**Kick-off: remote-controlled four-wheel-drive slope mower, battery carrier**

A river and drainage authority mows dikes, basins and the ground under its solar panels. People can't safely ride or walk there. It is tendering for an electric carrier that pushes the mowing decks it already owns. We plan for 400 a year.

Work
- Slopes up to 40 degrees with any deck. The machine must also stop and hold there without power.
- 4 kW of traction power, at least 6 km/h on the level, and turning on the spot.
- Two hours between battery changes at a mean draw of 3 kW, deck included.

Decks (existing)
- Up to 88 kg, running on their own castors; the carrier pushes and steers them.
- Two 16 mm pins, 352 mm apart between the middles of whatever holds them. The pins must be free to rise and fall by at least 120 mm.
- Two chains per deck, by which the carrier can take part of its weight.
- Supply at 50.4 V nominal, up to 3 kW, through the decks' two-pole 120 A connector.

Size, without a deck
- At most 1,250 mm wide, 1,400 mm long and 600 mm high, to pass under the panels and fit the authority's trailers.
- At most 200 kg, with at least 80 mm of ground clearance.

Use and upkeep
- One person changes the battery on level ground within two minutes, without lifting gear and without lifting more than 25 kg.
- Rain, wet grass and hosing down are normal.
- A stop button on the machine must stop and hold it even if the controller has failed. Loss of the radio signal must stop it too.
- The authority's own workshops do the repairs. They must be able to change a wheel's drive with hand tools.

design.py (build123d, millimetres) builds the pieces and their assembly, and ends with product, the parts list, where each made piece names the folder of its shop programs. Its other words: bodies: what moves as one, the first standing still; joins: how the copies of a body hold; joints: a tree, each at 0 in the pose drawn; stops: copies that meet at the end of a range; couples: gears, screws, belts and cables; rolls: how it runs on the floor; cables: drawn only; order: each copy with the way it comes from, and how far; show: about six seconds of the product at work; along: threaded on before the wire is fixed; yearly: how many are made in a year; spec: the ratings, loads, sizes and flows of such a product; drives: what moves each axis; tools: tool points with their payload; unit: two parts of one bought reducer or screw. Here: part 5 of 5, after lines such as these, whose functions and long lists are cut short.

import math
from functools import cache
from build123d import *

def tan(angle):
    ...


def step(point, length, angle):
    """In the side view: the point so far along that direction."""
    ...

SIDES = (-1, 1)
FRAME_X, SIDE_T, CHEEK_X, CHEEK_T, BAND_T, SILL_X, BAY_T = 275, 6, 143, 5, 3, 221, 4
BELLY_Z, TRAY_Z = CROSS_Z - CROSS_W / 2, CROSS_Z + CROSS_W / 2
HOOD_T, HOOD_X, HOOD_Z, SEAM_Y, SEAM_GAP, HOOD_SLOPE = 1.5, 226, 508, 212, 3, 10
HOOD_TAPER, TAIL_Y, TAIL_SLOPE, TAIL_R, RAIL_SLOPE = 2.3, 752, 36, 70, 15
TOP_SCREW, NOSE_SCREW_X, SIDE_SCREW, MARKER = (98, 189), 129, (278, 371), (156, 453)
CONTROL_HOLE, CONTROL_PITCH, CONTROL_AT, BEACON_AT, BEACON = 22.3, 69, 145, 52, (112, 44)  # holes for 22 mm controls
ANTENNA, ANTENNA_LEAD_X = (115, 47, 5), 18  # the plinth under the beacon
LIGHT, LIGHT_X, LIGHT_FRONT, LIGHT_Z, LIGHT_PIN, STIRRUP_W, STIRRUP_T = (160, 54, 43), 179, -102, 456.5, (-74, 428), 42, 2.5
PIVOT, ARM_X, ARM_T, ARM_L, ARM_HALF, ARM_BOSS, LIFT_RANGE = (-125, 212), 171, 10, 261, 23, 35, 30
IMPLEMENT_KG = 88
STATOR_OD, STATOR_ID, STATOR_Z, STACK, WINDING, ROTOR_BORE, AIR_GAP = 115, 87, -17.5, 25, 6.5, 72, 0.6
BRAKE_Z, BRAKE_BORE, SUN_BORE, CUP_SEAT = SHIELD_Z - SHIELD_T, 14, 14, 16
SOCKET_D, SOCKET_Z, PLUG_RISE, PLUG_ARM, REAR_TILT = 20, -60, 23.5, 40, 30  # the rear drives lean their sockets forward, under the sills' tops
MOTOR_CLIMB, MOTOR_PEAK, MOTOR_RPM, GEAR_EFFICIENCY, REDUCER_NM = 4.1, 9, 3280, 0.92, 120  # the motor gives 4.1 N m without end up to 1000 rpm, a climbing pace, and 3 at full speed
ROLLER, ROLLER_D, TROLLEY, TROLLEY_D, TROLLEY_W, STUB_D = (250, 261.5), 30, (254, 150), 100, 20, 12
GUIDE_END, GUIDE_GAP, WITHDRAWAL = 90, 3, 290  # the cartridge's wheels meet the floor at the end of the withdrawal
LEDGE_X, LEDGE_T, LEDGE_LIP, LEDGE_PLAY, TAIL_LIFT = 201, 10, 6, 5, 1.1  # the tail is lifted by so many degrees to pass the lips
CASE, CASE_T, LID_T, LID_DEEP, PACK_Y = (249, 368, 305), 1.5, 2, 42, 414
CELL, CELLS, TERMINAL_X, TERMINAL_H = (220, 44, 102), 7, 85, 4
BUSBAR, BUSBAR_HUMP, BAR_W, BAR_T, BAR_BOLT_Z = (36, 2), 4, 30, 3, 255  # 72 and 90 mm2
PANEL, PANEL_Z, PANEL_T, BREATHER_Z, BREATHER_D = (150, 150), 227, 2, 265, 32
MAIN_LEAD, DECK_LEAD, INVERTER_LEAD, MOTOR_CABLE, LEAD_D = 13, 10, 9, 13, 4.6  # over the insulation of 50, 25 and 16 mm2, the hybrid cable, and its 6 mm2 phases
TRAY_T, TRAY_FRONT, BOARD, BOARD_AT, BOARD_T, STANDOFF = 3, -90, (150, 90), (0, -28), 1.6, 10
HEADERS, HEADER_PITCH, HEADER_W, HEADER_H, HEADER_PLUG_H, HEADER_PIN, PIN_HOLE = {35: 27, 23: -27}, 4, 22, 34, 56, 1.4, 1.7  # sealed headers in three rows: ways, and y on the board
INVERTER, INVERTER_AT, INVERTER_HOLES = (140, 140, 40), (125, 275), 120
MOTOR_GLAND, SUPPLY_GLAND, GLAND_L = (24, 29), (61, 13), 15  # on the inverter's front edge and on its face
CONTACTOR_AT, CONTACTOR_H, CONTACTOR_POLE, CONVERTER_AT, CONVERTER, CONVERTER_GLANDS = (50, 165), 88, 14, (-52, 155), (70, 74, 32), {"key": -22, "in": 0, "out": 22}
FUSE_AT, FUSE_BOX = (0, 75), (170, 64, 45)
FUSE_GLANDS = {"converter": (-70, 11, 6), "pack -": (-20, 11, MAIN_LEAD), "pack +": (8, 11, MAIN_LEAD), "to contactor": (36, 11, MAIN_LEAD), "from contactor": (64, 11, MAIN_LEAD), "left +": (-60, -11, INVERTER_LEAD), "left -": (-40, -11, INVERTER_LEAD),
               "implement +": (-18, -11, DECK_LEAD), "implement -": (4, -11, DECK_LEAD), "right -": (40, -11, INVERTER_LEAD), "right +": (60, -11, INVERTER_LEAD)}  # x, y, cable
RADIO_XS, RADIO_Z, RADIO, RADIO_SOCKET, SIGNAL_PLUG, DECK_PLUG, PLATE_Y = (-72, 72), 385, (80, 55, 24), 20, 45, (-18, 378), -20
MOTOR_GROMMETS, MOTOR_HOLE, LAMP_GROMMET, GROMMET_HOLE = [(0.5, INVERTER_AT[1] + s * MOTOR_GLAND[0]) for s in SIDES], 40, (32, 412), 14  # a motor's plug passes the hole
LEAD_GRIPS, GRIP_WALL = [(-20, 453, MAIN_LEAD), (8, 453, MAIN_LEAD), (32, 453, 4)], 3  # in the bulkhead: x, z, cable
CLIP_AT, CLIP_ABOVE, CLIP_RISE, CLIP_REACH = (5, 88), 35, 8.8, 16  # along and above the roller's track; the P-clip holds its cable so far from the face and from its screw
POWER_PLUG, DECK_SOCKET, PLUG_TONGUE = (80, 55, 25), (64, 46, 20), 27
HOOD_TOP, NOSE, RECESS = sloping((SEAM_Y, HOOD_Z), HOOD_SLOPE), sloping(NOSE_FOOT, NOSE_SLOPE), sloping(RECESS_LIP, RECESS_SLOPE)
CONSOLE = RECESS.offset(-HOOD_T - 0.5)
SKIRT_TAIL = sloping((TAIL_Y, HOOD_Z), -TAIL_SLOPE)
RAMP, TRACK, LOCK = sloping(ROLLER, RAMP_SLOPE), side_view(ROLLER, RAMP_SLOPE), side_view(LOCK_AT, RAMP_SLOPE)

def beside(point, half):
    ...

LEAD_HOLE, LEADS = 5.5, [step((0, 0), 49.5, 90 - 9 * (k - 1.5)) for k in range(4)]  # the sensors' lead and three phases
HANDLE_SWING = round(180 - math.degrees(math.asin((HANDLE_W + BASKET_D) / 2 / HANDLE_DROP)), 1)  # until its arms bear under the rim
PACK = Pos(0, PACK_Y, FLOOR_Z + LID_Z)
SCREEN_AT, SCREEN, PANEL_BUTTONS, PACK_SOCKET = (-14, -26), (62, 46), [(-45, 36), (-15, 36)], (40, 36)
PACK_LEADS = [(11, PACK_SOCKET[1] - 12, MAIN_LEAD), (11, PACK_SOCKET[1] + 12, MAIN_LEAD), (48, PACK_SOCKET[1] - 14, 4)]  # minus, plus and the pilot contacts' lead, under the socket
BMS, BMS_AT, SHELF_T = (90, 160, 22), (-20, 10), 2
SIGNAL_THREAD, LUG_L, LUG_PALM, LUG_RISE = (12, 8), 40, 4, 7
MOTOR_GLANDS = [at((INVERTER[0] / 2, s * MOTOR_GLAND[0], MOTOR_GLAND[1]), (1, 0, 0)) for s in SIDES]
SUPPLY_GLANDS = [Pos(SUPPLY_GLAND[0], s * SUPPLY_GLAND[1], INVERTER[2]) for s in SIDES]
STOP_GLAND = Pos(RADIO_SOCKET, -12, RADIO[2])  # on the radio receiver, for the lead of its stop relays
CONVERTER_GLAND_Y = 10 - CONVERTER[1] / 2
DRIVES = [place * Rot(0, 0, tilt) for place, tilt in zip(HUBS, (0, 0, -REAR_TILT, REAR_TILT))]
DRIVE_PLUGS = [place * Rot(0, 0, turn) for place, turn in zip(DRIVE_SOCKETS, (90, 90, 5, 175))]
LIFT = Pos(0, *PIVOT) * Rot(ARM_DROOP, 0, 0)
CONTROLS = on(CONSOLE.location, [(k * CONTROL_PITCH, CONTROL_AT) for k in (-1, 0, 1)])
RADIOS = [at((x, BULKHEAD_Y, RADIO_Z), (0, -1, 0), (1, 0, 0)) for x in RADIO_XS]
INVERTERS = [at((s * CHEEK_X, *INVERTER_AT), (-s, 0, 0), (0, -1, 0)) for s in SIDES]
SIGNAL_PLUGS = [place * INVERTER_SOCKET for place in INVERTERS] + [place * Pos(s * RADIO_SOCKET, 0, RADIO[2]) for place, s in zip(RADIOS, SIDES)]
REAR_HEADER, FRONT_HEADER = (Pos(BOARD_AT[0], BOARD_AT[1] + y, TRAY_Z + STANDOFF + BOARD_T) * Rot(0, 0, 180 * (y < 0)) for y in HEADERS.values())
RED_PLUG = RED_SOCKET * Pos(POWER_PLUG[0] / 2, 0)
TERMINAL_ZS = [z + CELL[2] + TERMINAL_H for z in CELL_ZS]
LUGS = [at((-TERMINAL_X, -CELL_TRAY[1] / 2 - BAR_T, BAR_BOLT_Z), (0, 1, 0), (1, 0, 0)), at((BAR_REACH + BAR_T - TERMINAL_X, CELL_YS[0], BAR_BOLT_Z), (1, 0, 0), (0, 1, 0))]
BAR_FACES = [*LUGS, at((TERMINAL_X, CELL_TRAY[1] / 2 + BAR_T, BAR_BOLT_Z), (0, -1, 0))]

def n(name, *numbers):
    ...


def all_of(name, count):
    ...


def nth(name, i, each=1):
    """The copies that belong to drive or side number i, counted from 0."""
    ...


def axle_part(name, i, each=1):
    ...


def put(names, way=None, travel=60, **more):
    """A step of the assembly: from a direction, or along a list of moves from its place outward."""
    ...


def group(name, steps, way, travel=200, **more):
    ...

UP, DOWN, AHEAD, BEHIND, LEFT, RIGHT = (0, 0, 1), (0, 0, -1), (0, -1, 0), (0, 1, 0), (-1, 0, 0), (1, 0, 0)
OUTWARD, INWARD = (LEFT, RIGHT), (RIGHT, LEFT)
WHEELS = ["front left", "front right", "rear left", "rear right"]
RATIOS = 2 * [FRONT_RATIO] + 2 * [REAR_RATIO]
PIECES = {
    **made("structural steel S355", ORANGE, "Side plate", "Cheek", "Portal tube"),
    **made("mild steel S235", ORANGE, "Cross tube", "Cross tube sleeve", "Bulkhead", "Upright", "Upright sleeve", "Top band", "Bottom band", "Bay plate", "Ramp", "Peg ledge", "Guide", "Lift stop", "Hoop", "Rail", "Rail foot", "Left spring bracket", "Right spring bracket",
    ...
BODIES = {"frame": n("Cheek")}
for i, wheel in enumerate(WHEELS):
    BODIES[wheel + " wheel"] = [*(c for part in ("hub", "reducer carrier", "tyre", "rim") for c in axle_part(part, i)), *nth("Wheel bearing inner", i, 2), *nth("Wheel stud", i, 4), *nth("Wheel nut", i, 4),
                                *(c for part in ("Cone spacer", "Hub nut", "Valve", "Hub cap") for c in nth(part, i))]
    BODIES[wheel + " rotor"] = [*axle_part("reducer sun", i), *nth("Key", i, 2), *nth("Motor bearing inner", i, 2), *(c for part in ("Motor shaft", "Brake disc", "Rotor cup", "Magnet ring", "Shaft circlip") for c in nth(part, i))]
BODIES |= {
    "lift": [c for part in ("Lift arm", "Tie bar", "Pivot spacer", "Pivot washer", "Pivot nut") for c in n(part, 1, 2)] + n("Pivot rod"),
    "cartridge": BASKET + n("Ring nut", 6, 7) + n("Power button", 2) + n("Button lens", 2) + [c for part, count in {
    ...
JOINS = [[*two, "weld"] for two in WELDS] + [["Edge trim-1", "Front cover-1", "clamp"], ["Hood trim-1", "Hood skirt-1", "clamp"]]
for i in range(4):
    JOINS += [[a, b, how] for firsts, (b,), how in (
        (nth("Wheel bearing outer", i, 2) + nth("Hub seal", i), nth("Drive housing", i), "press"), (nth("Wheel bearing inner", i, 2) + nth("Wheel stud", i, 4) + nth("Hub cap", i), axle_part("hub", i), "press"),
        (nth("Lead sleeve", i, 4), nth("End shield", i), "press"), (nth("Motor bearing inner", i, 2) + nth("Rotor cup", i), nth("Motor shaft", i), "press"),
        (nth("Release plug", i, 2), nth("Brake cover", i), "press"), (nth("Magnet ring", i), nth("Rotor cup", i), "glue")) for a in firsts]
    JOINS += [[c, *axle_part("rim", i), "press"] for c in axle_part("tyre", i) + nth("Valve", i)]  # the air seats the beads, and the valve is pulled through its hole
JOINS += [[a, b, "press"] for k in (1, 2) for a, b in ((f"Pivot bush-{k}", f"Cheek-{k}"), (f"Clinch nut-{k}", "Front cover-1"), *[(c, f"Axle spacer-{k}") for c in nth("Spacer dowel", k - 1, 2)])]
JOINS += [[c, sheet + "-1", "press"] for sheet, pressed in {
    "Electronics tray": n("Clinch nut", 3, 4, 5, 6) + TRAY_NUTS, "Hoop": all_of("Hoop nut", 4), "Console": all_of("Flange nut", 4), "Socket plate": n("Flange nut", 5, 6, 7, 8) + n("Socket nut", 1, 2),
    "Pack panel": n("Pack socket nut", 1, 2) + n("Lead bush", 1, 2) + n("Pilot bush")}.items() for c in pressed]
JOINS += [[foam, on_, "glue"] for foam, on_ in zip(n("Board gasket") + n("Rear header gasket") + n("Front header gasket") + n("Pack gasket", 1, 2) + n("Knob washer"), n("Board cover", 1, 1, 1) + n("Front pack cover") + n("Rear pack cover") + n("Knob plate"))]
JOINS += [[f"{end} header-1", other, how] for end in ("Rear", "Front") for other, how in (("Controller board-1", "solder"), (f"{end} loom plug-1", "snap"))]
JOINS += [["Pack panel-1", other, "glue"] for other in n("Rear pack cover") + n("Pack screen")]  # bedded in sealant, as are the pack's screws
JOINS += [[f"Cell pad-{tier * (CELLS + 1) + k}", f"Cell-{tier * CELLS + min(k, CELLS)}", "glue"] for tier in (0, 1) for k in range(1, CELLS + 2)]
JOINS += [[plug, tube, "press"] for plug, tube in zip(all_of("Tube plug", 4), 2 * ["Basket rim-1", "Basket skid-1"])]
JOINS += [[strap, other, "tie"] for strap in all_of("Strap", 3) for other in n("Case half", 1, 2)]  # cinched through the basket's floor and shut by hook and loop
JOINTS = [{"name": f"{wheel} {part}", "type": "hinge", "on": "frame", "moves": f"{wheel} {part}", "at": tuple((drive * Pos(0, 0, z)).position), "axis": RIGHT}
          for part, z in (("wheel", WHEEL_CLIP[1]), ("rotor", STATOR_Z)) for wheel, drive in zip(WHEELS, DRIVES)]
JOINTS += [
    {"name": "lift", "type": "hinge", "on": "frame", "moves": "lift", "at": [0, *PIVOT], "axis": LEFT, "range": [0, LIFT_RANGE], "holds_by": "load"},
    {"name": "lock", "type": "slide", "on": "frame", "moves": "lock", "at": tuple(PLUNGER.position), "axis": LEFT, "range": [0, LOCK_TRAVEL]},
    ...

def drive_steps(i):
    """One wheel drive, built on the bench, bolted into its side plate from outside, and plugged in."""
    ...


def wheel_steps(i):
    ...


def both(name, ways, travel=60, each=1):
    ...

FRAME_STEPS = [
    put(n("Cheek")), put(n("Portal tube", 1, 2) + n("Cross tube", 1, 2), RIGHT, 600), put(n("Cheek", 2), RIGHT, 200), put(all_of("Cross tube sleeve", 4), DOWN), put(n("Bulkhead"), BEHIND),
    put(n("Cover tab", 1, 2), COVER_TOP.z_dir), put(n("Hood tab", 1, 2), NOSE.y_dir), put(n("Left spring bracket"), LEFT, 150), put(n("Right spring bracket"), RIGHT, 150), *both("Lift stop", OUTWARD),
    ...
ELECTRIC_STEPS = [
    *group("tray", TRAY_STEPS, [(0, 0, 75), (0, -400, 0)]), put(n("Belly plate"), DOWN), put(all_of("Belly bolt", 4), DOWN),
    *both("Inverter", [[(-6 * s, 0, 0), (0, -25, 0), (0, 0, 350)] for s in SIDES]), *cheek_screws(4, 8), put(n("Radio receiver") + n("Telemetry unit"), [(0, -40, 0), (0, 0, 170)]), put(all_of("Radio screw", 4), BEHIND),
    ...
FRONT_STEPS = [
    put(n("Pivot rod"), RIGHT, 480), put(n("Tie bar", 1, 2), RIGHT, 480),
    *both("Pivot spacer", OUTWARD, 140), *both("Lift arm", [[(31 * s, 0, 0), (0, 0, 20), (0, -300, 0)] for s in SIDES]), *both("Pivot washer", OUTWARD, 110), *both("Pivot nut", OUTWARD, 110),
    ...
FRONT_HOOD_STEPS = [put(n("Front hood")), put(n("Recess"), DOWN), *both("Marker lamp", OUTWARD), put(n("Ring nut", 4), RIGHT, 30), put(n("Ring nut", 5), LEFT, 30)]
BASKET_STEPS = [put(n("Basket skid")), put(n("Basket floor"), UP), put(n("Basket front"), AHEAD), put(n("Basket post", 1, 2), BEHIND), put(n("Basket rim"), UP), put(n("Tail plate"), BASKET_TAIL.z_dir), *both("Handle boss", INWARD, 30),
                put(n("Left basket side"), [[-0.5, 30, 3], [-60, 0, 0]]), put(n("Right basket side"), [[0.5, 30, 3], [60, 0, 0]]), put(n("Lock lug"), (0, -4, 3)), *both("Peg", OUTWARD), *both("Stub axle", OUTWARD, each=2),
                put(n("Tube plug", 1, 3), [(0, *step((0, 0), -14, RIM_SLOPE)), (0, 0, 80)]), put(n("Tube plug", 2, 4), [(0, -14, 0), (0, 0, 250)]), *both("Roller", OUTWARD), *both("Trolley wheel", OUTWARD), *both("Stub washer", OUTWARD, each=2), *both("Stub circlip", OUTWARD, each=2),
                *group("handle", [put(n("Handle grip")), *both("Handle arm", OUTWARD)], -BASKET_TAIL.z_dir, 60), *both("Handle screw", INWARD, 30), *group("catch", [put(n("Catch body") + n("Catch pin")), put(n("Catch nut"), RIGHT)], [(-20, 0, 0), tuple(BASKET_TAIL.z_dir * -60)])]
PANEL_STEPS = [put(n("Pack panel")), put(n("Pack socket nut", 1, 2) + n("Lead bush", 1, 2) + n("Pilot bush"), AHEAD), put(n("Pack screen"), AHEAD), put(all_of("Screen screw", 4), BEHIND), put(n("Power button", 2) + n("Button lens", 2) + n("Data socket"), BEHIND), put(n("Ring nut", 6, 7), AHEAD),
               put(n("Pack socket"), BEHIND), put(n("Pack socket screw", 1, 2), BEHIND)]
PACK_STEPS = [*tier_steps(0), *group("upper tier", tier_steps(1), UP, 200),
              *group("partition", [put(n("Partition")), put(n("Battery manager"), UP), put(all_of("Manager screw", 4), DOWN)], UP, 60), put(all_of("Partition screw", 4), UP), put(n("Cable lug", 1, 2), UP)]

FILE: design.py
for k, face in enumerate(BAR_FACES):
    PACK_STEPS += [put(nth("Terminal bolt", k), -Plane(face).z_dir, 25), put(nth("Terminal nut", k), [tuple(Plane(face).z_dir * 14), (0, 0, 40)])]
PACK_STEPS += [*group("case", [put(n("Case half")), put(n("Case half", 2), RIGHT)], BEHIND, 400),
               *group("front end", [put(n("Front pack cover")), put(n("Pack gasket"), BEHIND), put(n("Breather"), AHEAD), put(n("Breather nut"), BEHIND)], AHEAD, 60), *group("rear end", [put(n("Rear pack cover")), put(n("Pack gasket", 2), AHEAD)], BEHIND, 60),
               put(n("Pack screw", 1, 3, 5, 7), DOWN), put(n("Pack screw", 2, 4, 6, 8), UP), *both("Module screw", OUTWARD, each=4), *group("panel", PANEL_STEPS, BEHIND, 80), put(n("Pack screw", 9, 10, 11, 12), BEHIND)]
REAR_HOOD_STEPS = [put(n("Hood top")), put(n("Hood skirt"), DOWN), put(n("Hood tongue", 1, 2), DOWN), *both("Hood locator", INWARD, each=2), put(n("Hood trim"), SKIRT_TAIL.y_dir, 30), put(n("Vent mesh"), DOWN, 250), put(all_of("Vent screw", 6), UP), put(all_of("Vent spacer", 6), DOWN, 250),
                   put(n("Vent baffle"), DOWN, 250), put(all_of("Small lock nut", 6), DOWN, 250)]
ORDER = [
    *FRAME_STEPS, *ELECTRIC_STEPS, *FRONT_STEPS, *[step_ for i in range(4) for step_ in drive_steps(i)],
    *group("front hood", FRONT_HOOD_STEPS, UP, 250), put(n("Hood screw", 1, 2), HOOD_TOP.z_dir), put(n("Hood screw", 3, 4), NOSE.z_dir, 12), put(n("Hood screw", 5), LEFT), put(n("Hood screw", 6), RIGHT),
    *[step_ for i in range(4) for step_ in wheel_steps(i)],
    *group("cartridge", [*BASKET_STEPS, *group("pack", PACK_STEPS, UP, 320), put(all_of("Strap", 3), in_place="tied")], [tuple(RAMP.y_dir * WITHDRAWAL), (0, 350, 0)],
           turn={"at": [0, *ROLLER], "axis": RIGHT, "angle": TAIL_LIFT}),
    *group("lock", [put(n("Lock body") + n("Lock pin")), put(n("Lock nut"), RIGHT)], [(-40, 0, 0), (0, -40, 150)]),  # screwed in until it stands 3.5 off the lug
    put(n("Battery plug"), [(-PLUG_TONGUE - 2, 0, 0), (0, 0, 200)]),
    *group("rear hood", REAR_HOOD_STEPS, [(0, *step((0, 0), 30, RAIL_SLOPE + 1)), (0, 0, 200)]), put(n("Hood knob"), SKIRT_TAIL.z_dir),
]


def cable(d, finish, *points, body="frame", start=None, bend=3.02):
    """Straight runs between the points, with a bend of so many diameters, or what fits, at each corner."""
    points = [Vector(p) for p in points]
    ways = [(b - a).normalized() for a, b in zip(points, points[1:])]
    leads = [0, *[bend * d * tan(a.get_angle(b) / 2) for a, b in zip(ways, ways[1:])], 0]
    fits = [min(1, ((b - a).length - 0.5) / (leads[k] + leads[k + 1] or 1)) for k, (a, b) in enumerate(zip(points, points[1:]))]
    through = [(points[0], ways[0])]
    for k, corner in enumerate(points[1:-1], 1):
        lead = leads[k] * min(fits[k - 1:k + 1])
        through += [(corner - ways[k - 1] * lead, ways[k - 1]), (corner + ways[k] * lead, ways[k])]
    through.append((points[-1], ways[-1]))
    return {"d": d, "finish": finish, "through": [[start if start and k == 0 else body, [round(v, 2) for v in p], [round(v, 4) for v in way]] for k, (p, way) in enumerate(through)]}


def spot(place, *point):
    return (place * Pos(*point)).position


def from_board(name, rise, *points, d=4):
    """A branch of the loom, from its place in the back of a plug."""
    place, names, pitch = next(loom for loom in LOOMS if name in loom[1])
    x, y, z = place.position + Vector(pitch * (names.index(name) - (len(names) - 1) / 2), 0, HEADER_PLUG_H)
    return cable(d, SHEATH, (x, y, z), (x, y, rise), *points)


def from_fuse(name, finish, rise, *points):
    x, y, d = FUSE_GLANDS[name]
    return cable(d, finish, *[(FUSE_AT[0] + x, FUSE_AT[1] + y, z) for z in (TRAY_Z + TRAY_T + FUSE_BOX[2] + GLAND_L, rise)], *points)


def in_pack(d, finish, *points):
    return cable(d, finish, *[spot(PACK, *p) for p in points], body="cartridge")


# Rails. 50.4 V (42 to 58.8) from 14 cells in series, through the pack's 200 A manager and the 250 A plug to the 200 A main fuse and the contactor, on 50 mm2 leads that bear 230 A.
# Four motors at their rating take 110 A from a low pack and a 3 kW deck 70 A; all four at their peak take 300 A for seconds, which manager and fuse pass.
# Behind the contactor each twin inverter has an 80 A fuse and 16 mm2 (110 A), the implement's socket a 100 A fuse and 25 mm2 (140 A). Braking charges the pack; when it is full the inverters fold back and the spring brakes take over.
# 24 V, 10 A from the converter, which has a 10 A fuse behind the main one and runs only while the key is on, to the controller board. There each branch has a resettable fuse: four brakes 3.7 A and the contactor's coil 0.4 A,
# work lights 1.5 A, markers, beacon and button lamp 0.3 A, radio and telemetry 0.2 A, inverters' logic 0.3 A, the implement's pilot contacts 0.1 A. 3.3 V, 0.5 A, is made on the board.
# Each motor's cable carries three phases of 6 mm2 (34 A, 72 A peak), Hall sensors, thermistor and brake from the inverter of its side; the inverter's cable to the board carries CAN, enable and both brakes' outputs.
# Radio, telemetry, the pack's manager and the implement (both through their plugs' pilot contacts) are on CAN. One contact of the stop button lies in the 24 V feed of the contactor's coil and of the brakes,
# the other in the inverters' enable line; the board reads both, and the contactor's auxiliary contact.
# One stop relay of the radio receiver lies in series with each contact; the relays' lead joins the button's lead behind the button.
PLUS, MINUS, SHEATH = "#c8281e rubber", "#20242c rubber", "black rubber"
LOOMS = [(REAR_HEADER, ["left inverter", "supply", "radio", "pack", "telemetry", "contactor", "right inverter"], 8),
         (FRONT_HEADER, ["left light", "left marker", "implement", "beacon", "stop", "button", "right marker", "right light"], 5.2)]
PLUG_TAIL, PLUG_SIDE = POWER_PLUG[0] - PLUG_TONGUE, spot(PACK * RED_PLUG, 42, POWER_PLUG[1] / 2 - 3, 11)
CONTACTOR_TOP, PILOT_X, PILOT_Z = TRAY_Z + TRAY_T + CONTACTOR_H, *LEAD_GRIPS[2][:2]


def from_plug(k, pole, finish, crossing):
    """A main lead: from the plug's tail along the pack's side, over its top and through the bulkhead."""
    tail, (x, z, d), y = spot(PACK * RED_PLUG, PLUG_TAIL, PACK_LEADS[k][1] - PACK_SOCKET[1], 11.5), LEAD_GRIPS[k], FUSE_AT[1] + FUSE_GLANDS[pole][1]
    aside = tail.X - 41
    return cable(d, finish, tail, (aside, tail.Y, tail.Z), (aside, crossing, z), (x, crossing - 185, z), (x, 158, z), (x, 158, 385), (x, y, 300), (x, y, TRAY_Z + TRAY_T + FUSE_BOX[2] + GLAND_L), start="plug")


def to_converter(gland, rise):
    return [(CONVERTER_AT[0] + CONVERTER_GLANDS[gland], CONVERTER_AT[1] + CONVERTER_GLAND_Y, z) for z in (rise, TRAY_Z + TRAY_T + CONVERTER[2] + GLAND_L)]


def into(place, z, lead):
    """The last two points of a cable that ends on the axis of a plug or a gland, or, with minus signs, under a control."""
    return spot(place, 0, 0, z + lead), spot(place, 0, 0, z)


CABLES = [
    from_plug(0, "pack -", MINUS, 440), from_plug(1, "pack +", PLUS, 500),
    cable(4, SHEATH, PLUG_SIDE, (PLUG_SIDE.X, PLUG_SIDE.Y, PILOT_Z), (PILOT_X, 400, PILOT_Z), (PILOT_X, 180, PILOT_Z), (22, 150, 400), (22, 64, 325), *into(REAR_HEADER, HEADER_PLUG_H, 62), start="plug"),
    *[from_fuse(name, PLUS, CONTACTOR_TOP + 41, *[(x, y, CONTACTOR_TOP + z) for z in (41, 0)]) for name, (x, y) in zip(("to contactor", "from contactor"), beside(CONTACTOR_AT, CONTACTOR_POLE))],
    *[from_fuse(f"implement {pole}", finish, z, (-95, 64, z), (-95, PLATE_Y - 10, z), (DECK_PLUG[0] - DECK_SOCKET[0] / 2, PLATE_Y - 10, z)) for pole, finish, z in (("+", PLUS, DECK_PLUG[1] - 9), ("-", MINUS, DECK_PLUG[1] + 9))],
    from_fuse("converter", SHEATH, 250, *to_converter("in", 250)),
    cable(4, SHEATH, *into(CONTROLS[0], -40, -25)[::-1], *to_converter("key", 260)),
    from_board("supply", 262, (-30.5, 35, 262), *to_converter("out", 262), d=6),
    from_board("contactor", 252, (22, 40, 252), (22, 125, 252), (22, 125, 200), (CONTACTOR_AT[0] - 14, CONTACTOR_AT[1] - 23, 200), d=5),
    from_board("implement", 322, (-40, PLATE_Y - 10, 335), (-40, PLATE_Y - 10, DECK_PLUG[1] - DECK_SOCKET[1] / 2 + 3)),
    from_board("radio", 285, (-29, 45, 305), (-30, 80, 315), (-92, 108, 340), *into(SIGNAL_PLUGS[2], SIGNAL_PLUG, 20)),
    from_board("telemetry", 280, (30, 64, 308), (92, 108, 340), *into(SIGNAL_PLUGS[3], SIGNAL_PLUG, 20)),
    from_board("stop", 315, (-7, 45, 340), (-7, 90, 345), *into(CONTROLS[1], -47, -30)),
    cable(4, SHEATH, *[spot(CONTROLS[1], -6, 0, z) for z in (-47, -69)], *into(RADIOS[0] * STOP_GLAND, GLAND_L, 20)),  # to the receiver's stop relays
    from_board("button", 315, (60, 60, 360), *into(CONTROLS[2], -40, -25)),
    from_board("beacon", 325, *into(CONSOLE.location * Pos(0, BEACON_AT), ANTENNA[2], -95)),
]
for i, (side, s) in enumerate(zip(("left", "right"), SIDES)):
    (rear_gland, front_gland), (plus_gland, minus_gland) = (sorted((spot(INVERTERS[i] * p, 0, 0, GLAND_L) for p in places), key=lambda p: p.Z) for places in (MOTOR_GLANDS, SUPPLY_GLANDS))
    front_end, rear_end, rear_lead = (spot(DRIVE_PLUGS[k], PLUG_ARM + lead, 0, PLUG_RISE) for k, lead in ((i, 0), (i + 2, 0), (i + 2, 32)))
    bay, (lamp_y, lamp_z), aerial = s * (SILL_X - BAY_T - CLIP_RISE), LAMP_GROMMET, RADIOS[i] * Pos(-s * (RADIO_SOCKET + 8), 18, RADIO[2])
    CABLES += [
        cable(MOTOR_CABLE, SHEATH, front_gland, (front_gland.X, 0, front_gland.Z), (s * 165, 0, front_gland.Z), (s * 205, 0, front_end.Z), front_end),
        cable(MOTOR_CABLE, SHEATH, rear_gland, (rear_gland.X, 0, rear_gland.Z), (bay, 0, rear_gland.Z), (bay, 60, rear_gland.Z), *[TRACK.from_local_coords((along, CLIP_ABOVE, bay)) for along in (-50, 110)], rear_lead, rear_end),
        from_fuse(side + " +", PLUS, plus_gland.Z, plus_gland), from_fuse(side + " -", MINUS, minus_gland.Z, minus_gland),
        from_board(side + " inverter", INVERTER_AT[1], (s * 60, -14, INVERTER_AT[1]), *into(SIGNAL_PLUGS[i], SIGNAL_PLUG, 24), d=6),
        from_board(side + " light", 290, (s * 72, 15, 335), (s * 72, lamp_y - 2.2, lamp_z), (s * 172, lamp_y - 2.2, lamp_z), (s * 172, -10, 395), (s * 172, LIGHT_PIN[0], 395), (s * 172, LIGHT_PIN[0], LIGHT_Z - LIGHT[2] / 2)),
        from_board(side + " marker", 300, (s * 56, 25, 345), (s * 56, lamp_y + 2.2, lamp_z), (s * 185, lamp_y + 2.2, lamp_z), (s * 185, *MARKER), (s * (HOOD_X - 16), *MARKER)),
        cable(3, SHEATH, *into(CONSOLE.location * Pos(s * ANTENNA_LEAD_X, BEACON_AT), 0, -32)[::-1], *into(aerial, 10, 40)),  # the antenna's coaxial leads
    ]
MOTOR_LEADS = [(SHEATH, -7.7, 1.2), (PLUS, -3.2, 0), ("#e0b818 rubber", 3.2, 0), ("#1463b4 rubber", 7.7, 0)]  # to the Hall board, and phases U, V, W
CABLES += [cable(LEAD_D, colour, spot(drive, x, 47, SOCKET_Z + math.sqrt(SOCKET_D**2 / 4 - x**2)), spot(drive, *hole, BRAKE_Z - 4), spot(drive, *hole, STATOR_Z - WINDING - board))
           for drive in DRIVES for (colour, x, board), hole in zip(MOTOR_LEADS, LEADS)]
(MANAGER_FRONT, MANAGER_REAR), MANAGER_SIDE, PANEL_Y = (BMS_AT[1] + s * BMS[1] / 2 for s in SIDES), BMS_AT[0] + BMS[0] / 2, CASE[1] / 2 + LID_T + PANEL_T
MINUS_LUG, PLUS_LUG = (spot(place, LUG_L, 0, LUG_RISE) for place in LUGS)
MINUS_OUT, PLUS_OUT, PILOT_OUT = ([(-x, y, PANEL_Z + z) for y in (PANEL_Y - 20, PANEL_Y)] for x, z, _ in PACK_LEADS)
LOWER, UPPER, TAP_X = *(z + BUSBAR[1] / 2 for z in TERMINAL_ZS), TERMINAL_X - BUSBAR[0] / 2
CABLES += [
    in_pack(MAIN_LEAD, MINUS, MINUS_LUG, (-4, MINUS_LUG.Y, BAR_BOLT_Z), (-4, MANAGER_FRONT, BAR_BOLT_Z)),
    in_pack(MAIN_LEAD, PLUS, PLUS_LUG, (PLUS_LUG.X, MANAGER_FRONT, BAR_BOLT_Z)),
    in_pack(MAIN_LEAD, MINUS, (MINUS_OUT[0][0], MANAGER_REAR, MINUS_OUT[0][2]), MINUS_OUT[1]),
    in_pack(MAIN_LEAD, PLUS, (-36, MANAGER_REAR, 258), (-36, MANAGER_REAR + 14, 258), *PLUS_OUT),
    in_pack(4, SHEATH, (-56, MANAGER_REAR, PILOT_OUT[0][2]), (-56, MANAGER_REAR + 20, PILOT_OUT[0][2]), *PILOT_OUT),  # CAN, to the socket's pilot contacts
    in_pack(4, SHEATH, (MANAGER_SIDE, -55, 254), (50, -55, 254), (50, -176, 254), (50, -176, LOWER), (50, -132, LOWER), (TAP_X, -132, LOWER)),  # cell taps and thermistors
    in_pack(4, SHEATH, (18, MANAGER_FRONT, 258), (18, -132, 258), (18, -132, UPPER), (TAP_X, -132, UPPER)),
    in_pack(3, SHEATH, (20, MANAGER_REAR, 248), (20, 179, 248), (20, 179, PANEL_Z + SCREEN_AT[1] + SCREEN[1] / 2 + 10)),
    in_pack(3, SHEATH, (MANAGER_SIDE, 60, 263), (-PANEL_BUTTONS[0][0], 60, 263), (-PANEL_BUTTONS[0][0], PANEL_Y - 40, PANEL_Z + PANEL_BUTTONS[0][1])),
    in_pack(3, SHEATH, *[(-PANEL_BUTTONS[1][0], y, PANEL_Z + PANEL_BUTTONS[1][1]) for y in (MANAGER_REAR, PANEL_Y - 22)]),
]

product = {
    "name": "Remote-controlled four-wheel-drive slope mower: carrier with battery cartridge",
    "yearly": 400,
    "pieces": PIECES,
    "bodies": BODIES,
    "joins": JOINS,
    "joints": JOINTS,
    "stops": [{"joint": "lift", "at": 0, "between": ["Lift arm-1", "Portal tube-1"]}, {"joint": "lift", "at": LIFT_RANGE, "between": ["Lift arm-1", "Lift stop-1"]},
              {"joint": "cartridge.turn", "at": 0, "between": ["Peg-1", "Peg ledge-1"]}, {"joint": "handle", "at": HANDLE_SWING, "between": ["Handle arm-1", "Basket rim-1"]}],
    "couples": [{"follows": wheel + " rotor", "drive": wheel + " wheel", "ratio": ratio, "between": axle_part("reducer sun", i) + axle_part("reducer carrier", i), "unit": True} for i, (wheel, ratio) in enumerate(zip(WHEELS, RATIOS))],
    "drives": [{"joint": wheel + " wheel", "by": nth("Stator", i) + nth("Magnet ring", i), "rated": min(REDUCER_NM, round(MOTOR_CLIMB * ratio * GEAR_EFFICIENCY)), "peak": round(MOTOR_PEAK * ratio * GEAR_EFFICIENCY),
                "speed": round(6 * MOTOR_RPM / ratio), "brake": True} for i, (wheel, ratio) in enumerate(zip(WHEELS, RATIOS))],
    "rolls": {"along": AHEAD, "wheels": [[wheel + " wheel", *axle_part("tyre", i)] for i, wheel in enumerate(WHEELS)]},
    "cables": CABLES,
    "order": ORDER,
    "tools": [{"on": arm, "at": tuple(spot(LIFT, s * (ARM_X + ARM_T / 2), -ARM_L, 0)), "payload_kg": IMPLEMENT_KG / 2} for arm, s in zip(n("Lift arm", 1, 2), SIDES)],  # the heaviest deck, which runs on castors of its own: the arms push and steer it
    "show": [{"light": True, "seconds": 0.5}, {"move": {"roll": 500, "lift": 12}, "seconds": 1.5}, {"move": {"roll": 1000, "lift": 0}, "seconds": 1.5}, {"move": {"lift": LIFT_RANGE}, "seconds": 0.7},
             {"move": {"roll": 0}, "seconds": 1.8}, {"move": {"lift": 0}, "seconds": 0.5}],
    "spec": {"grams": 180000, "volts": 50.4, "watts": 4000, "size": [1100, 1260, 510]},
}
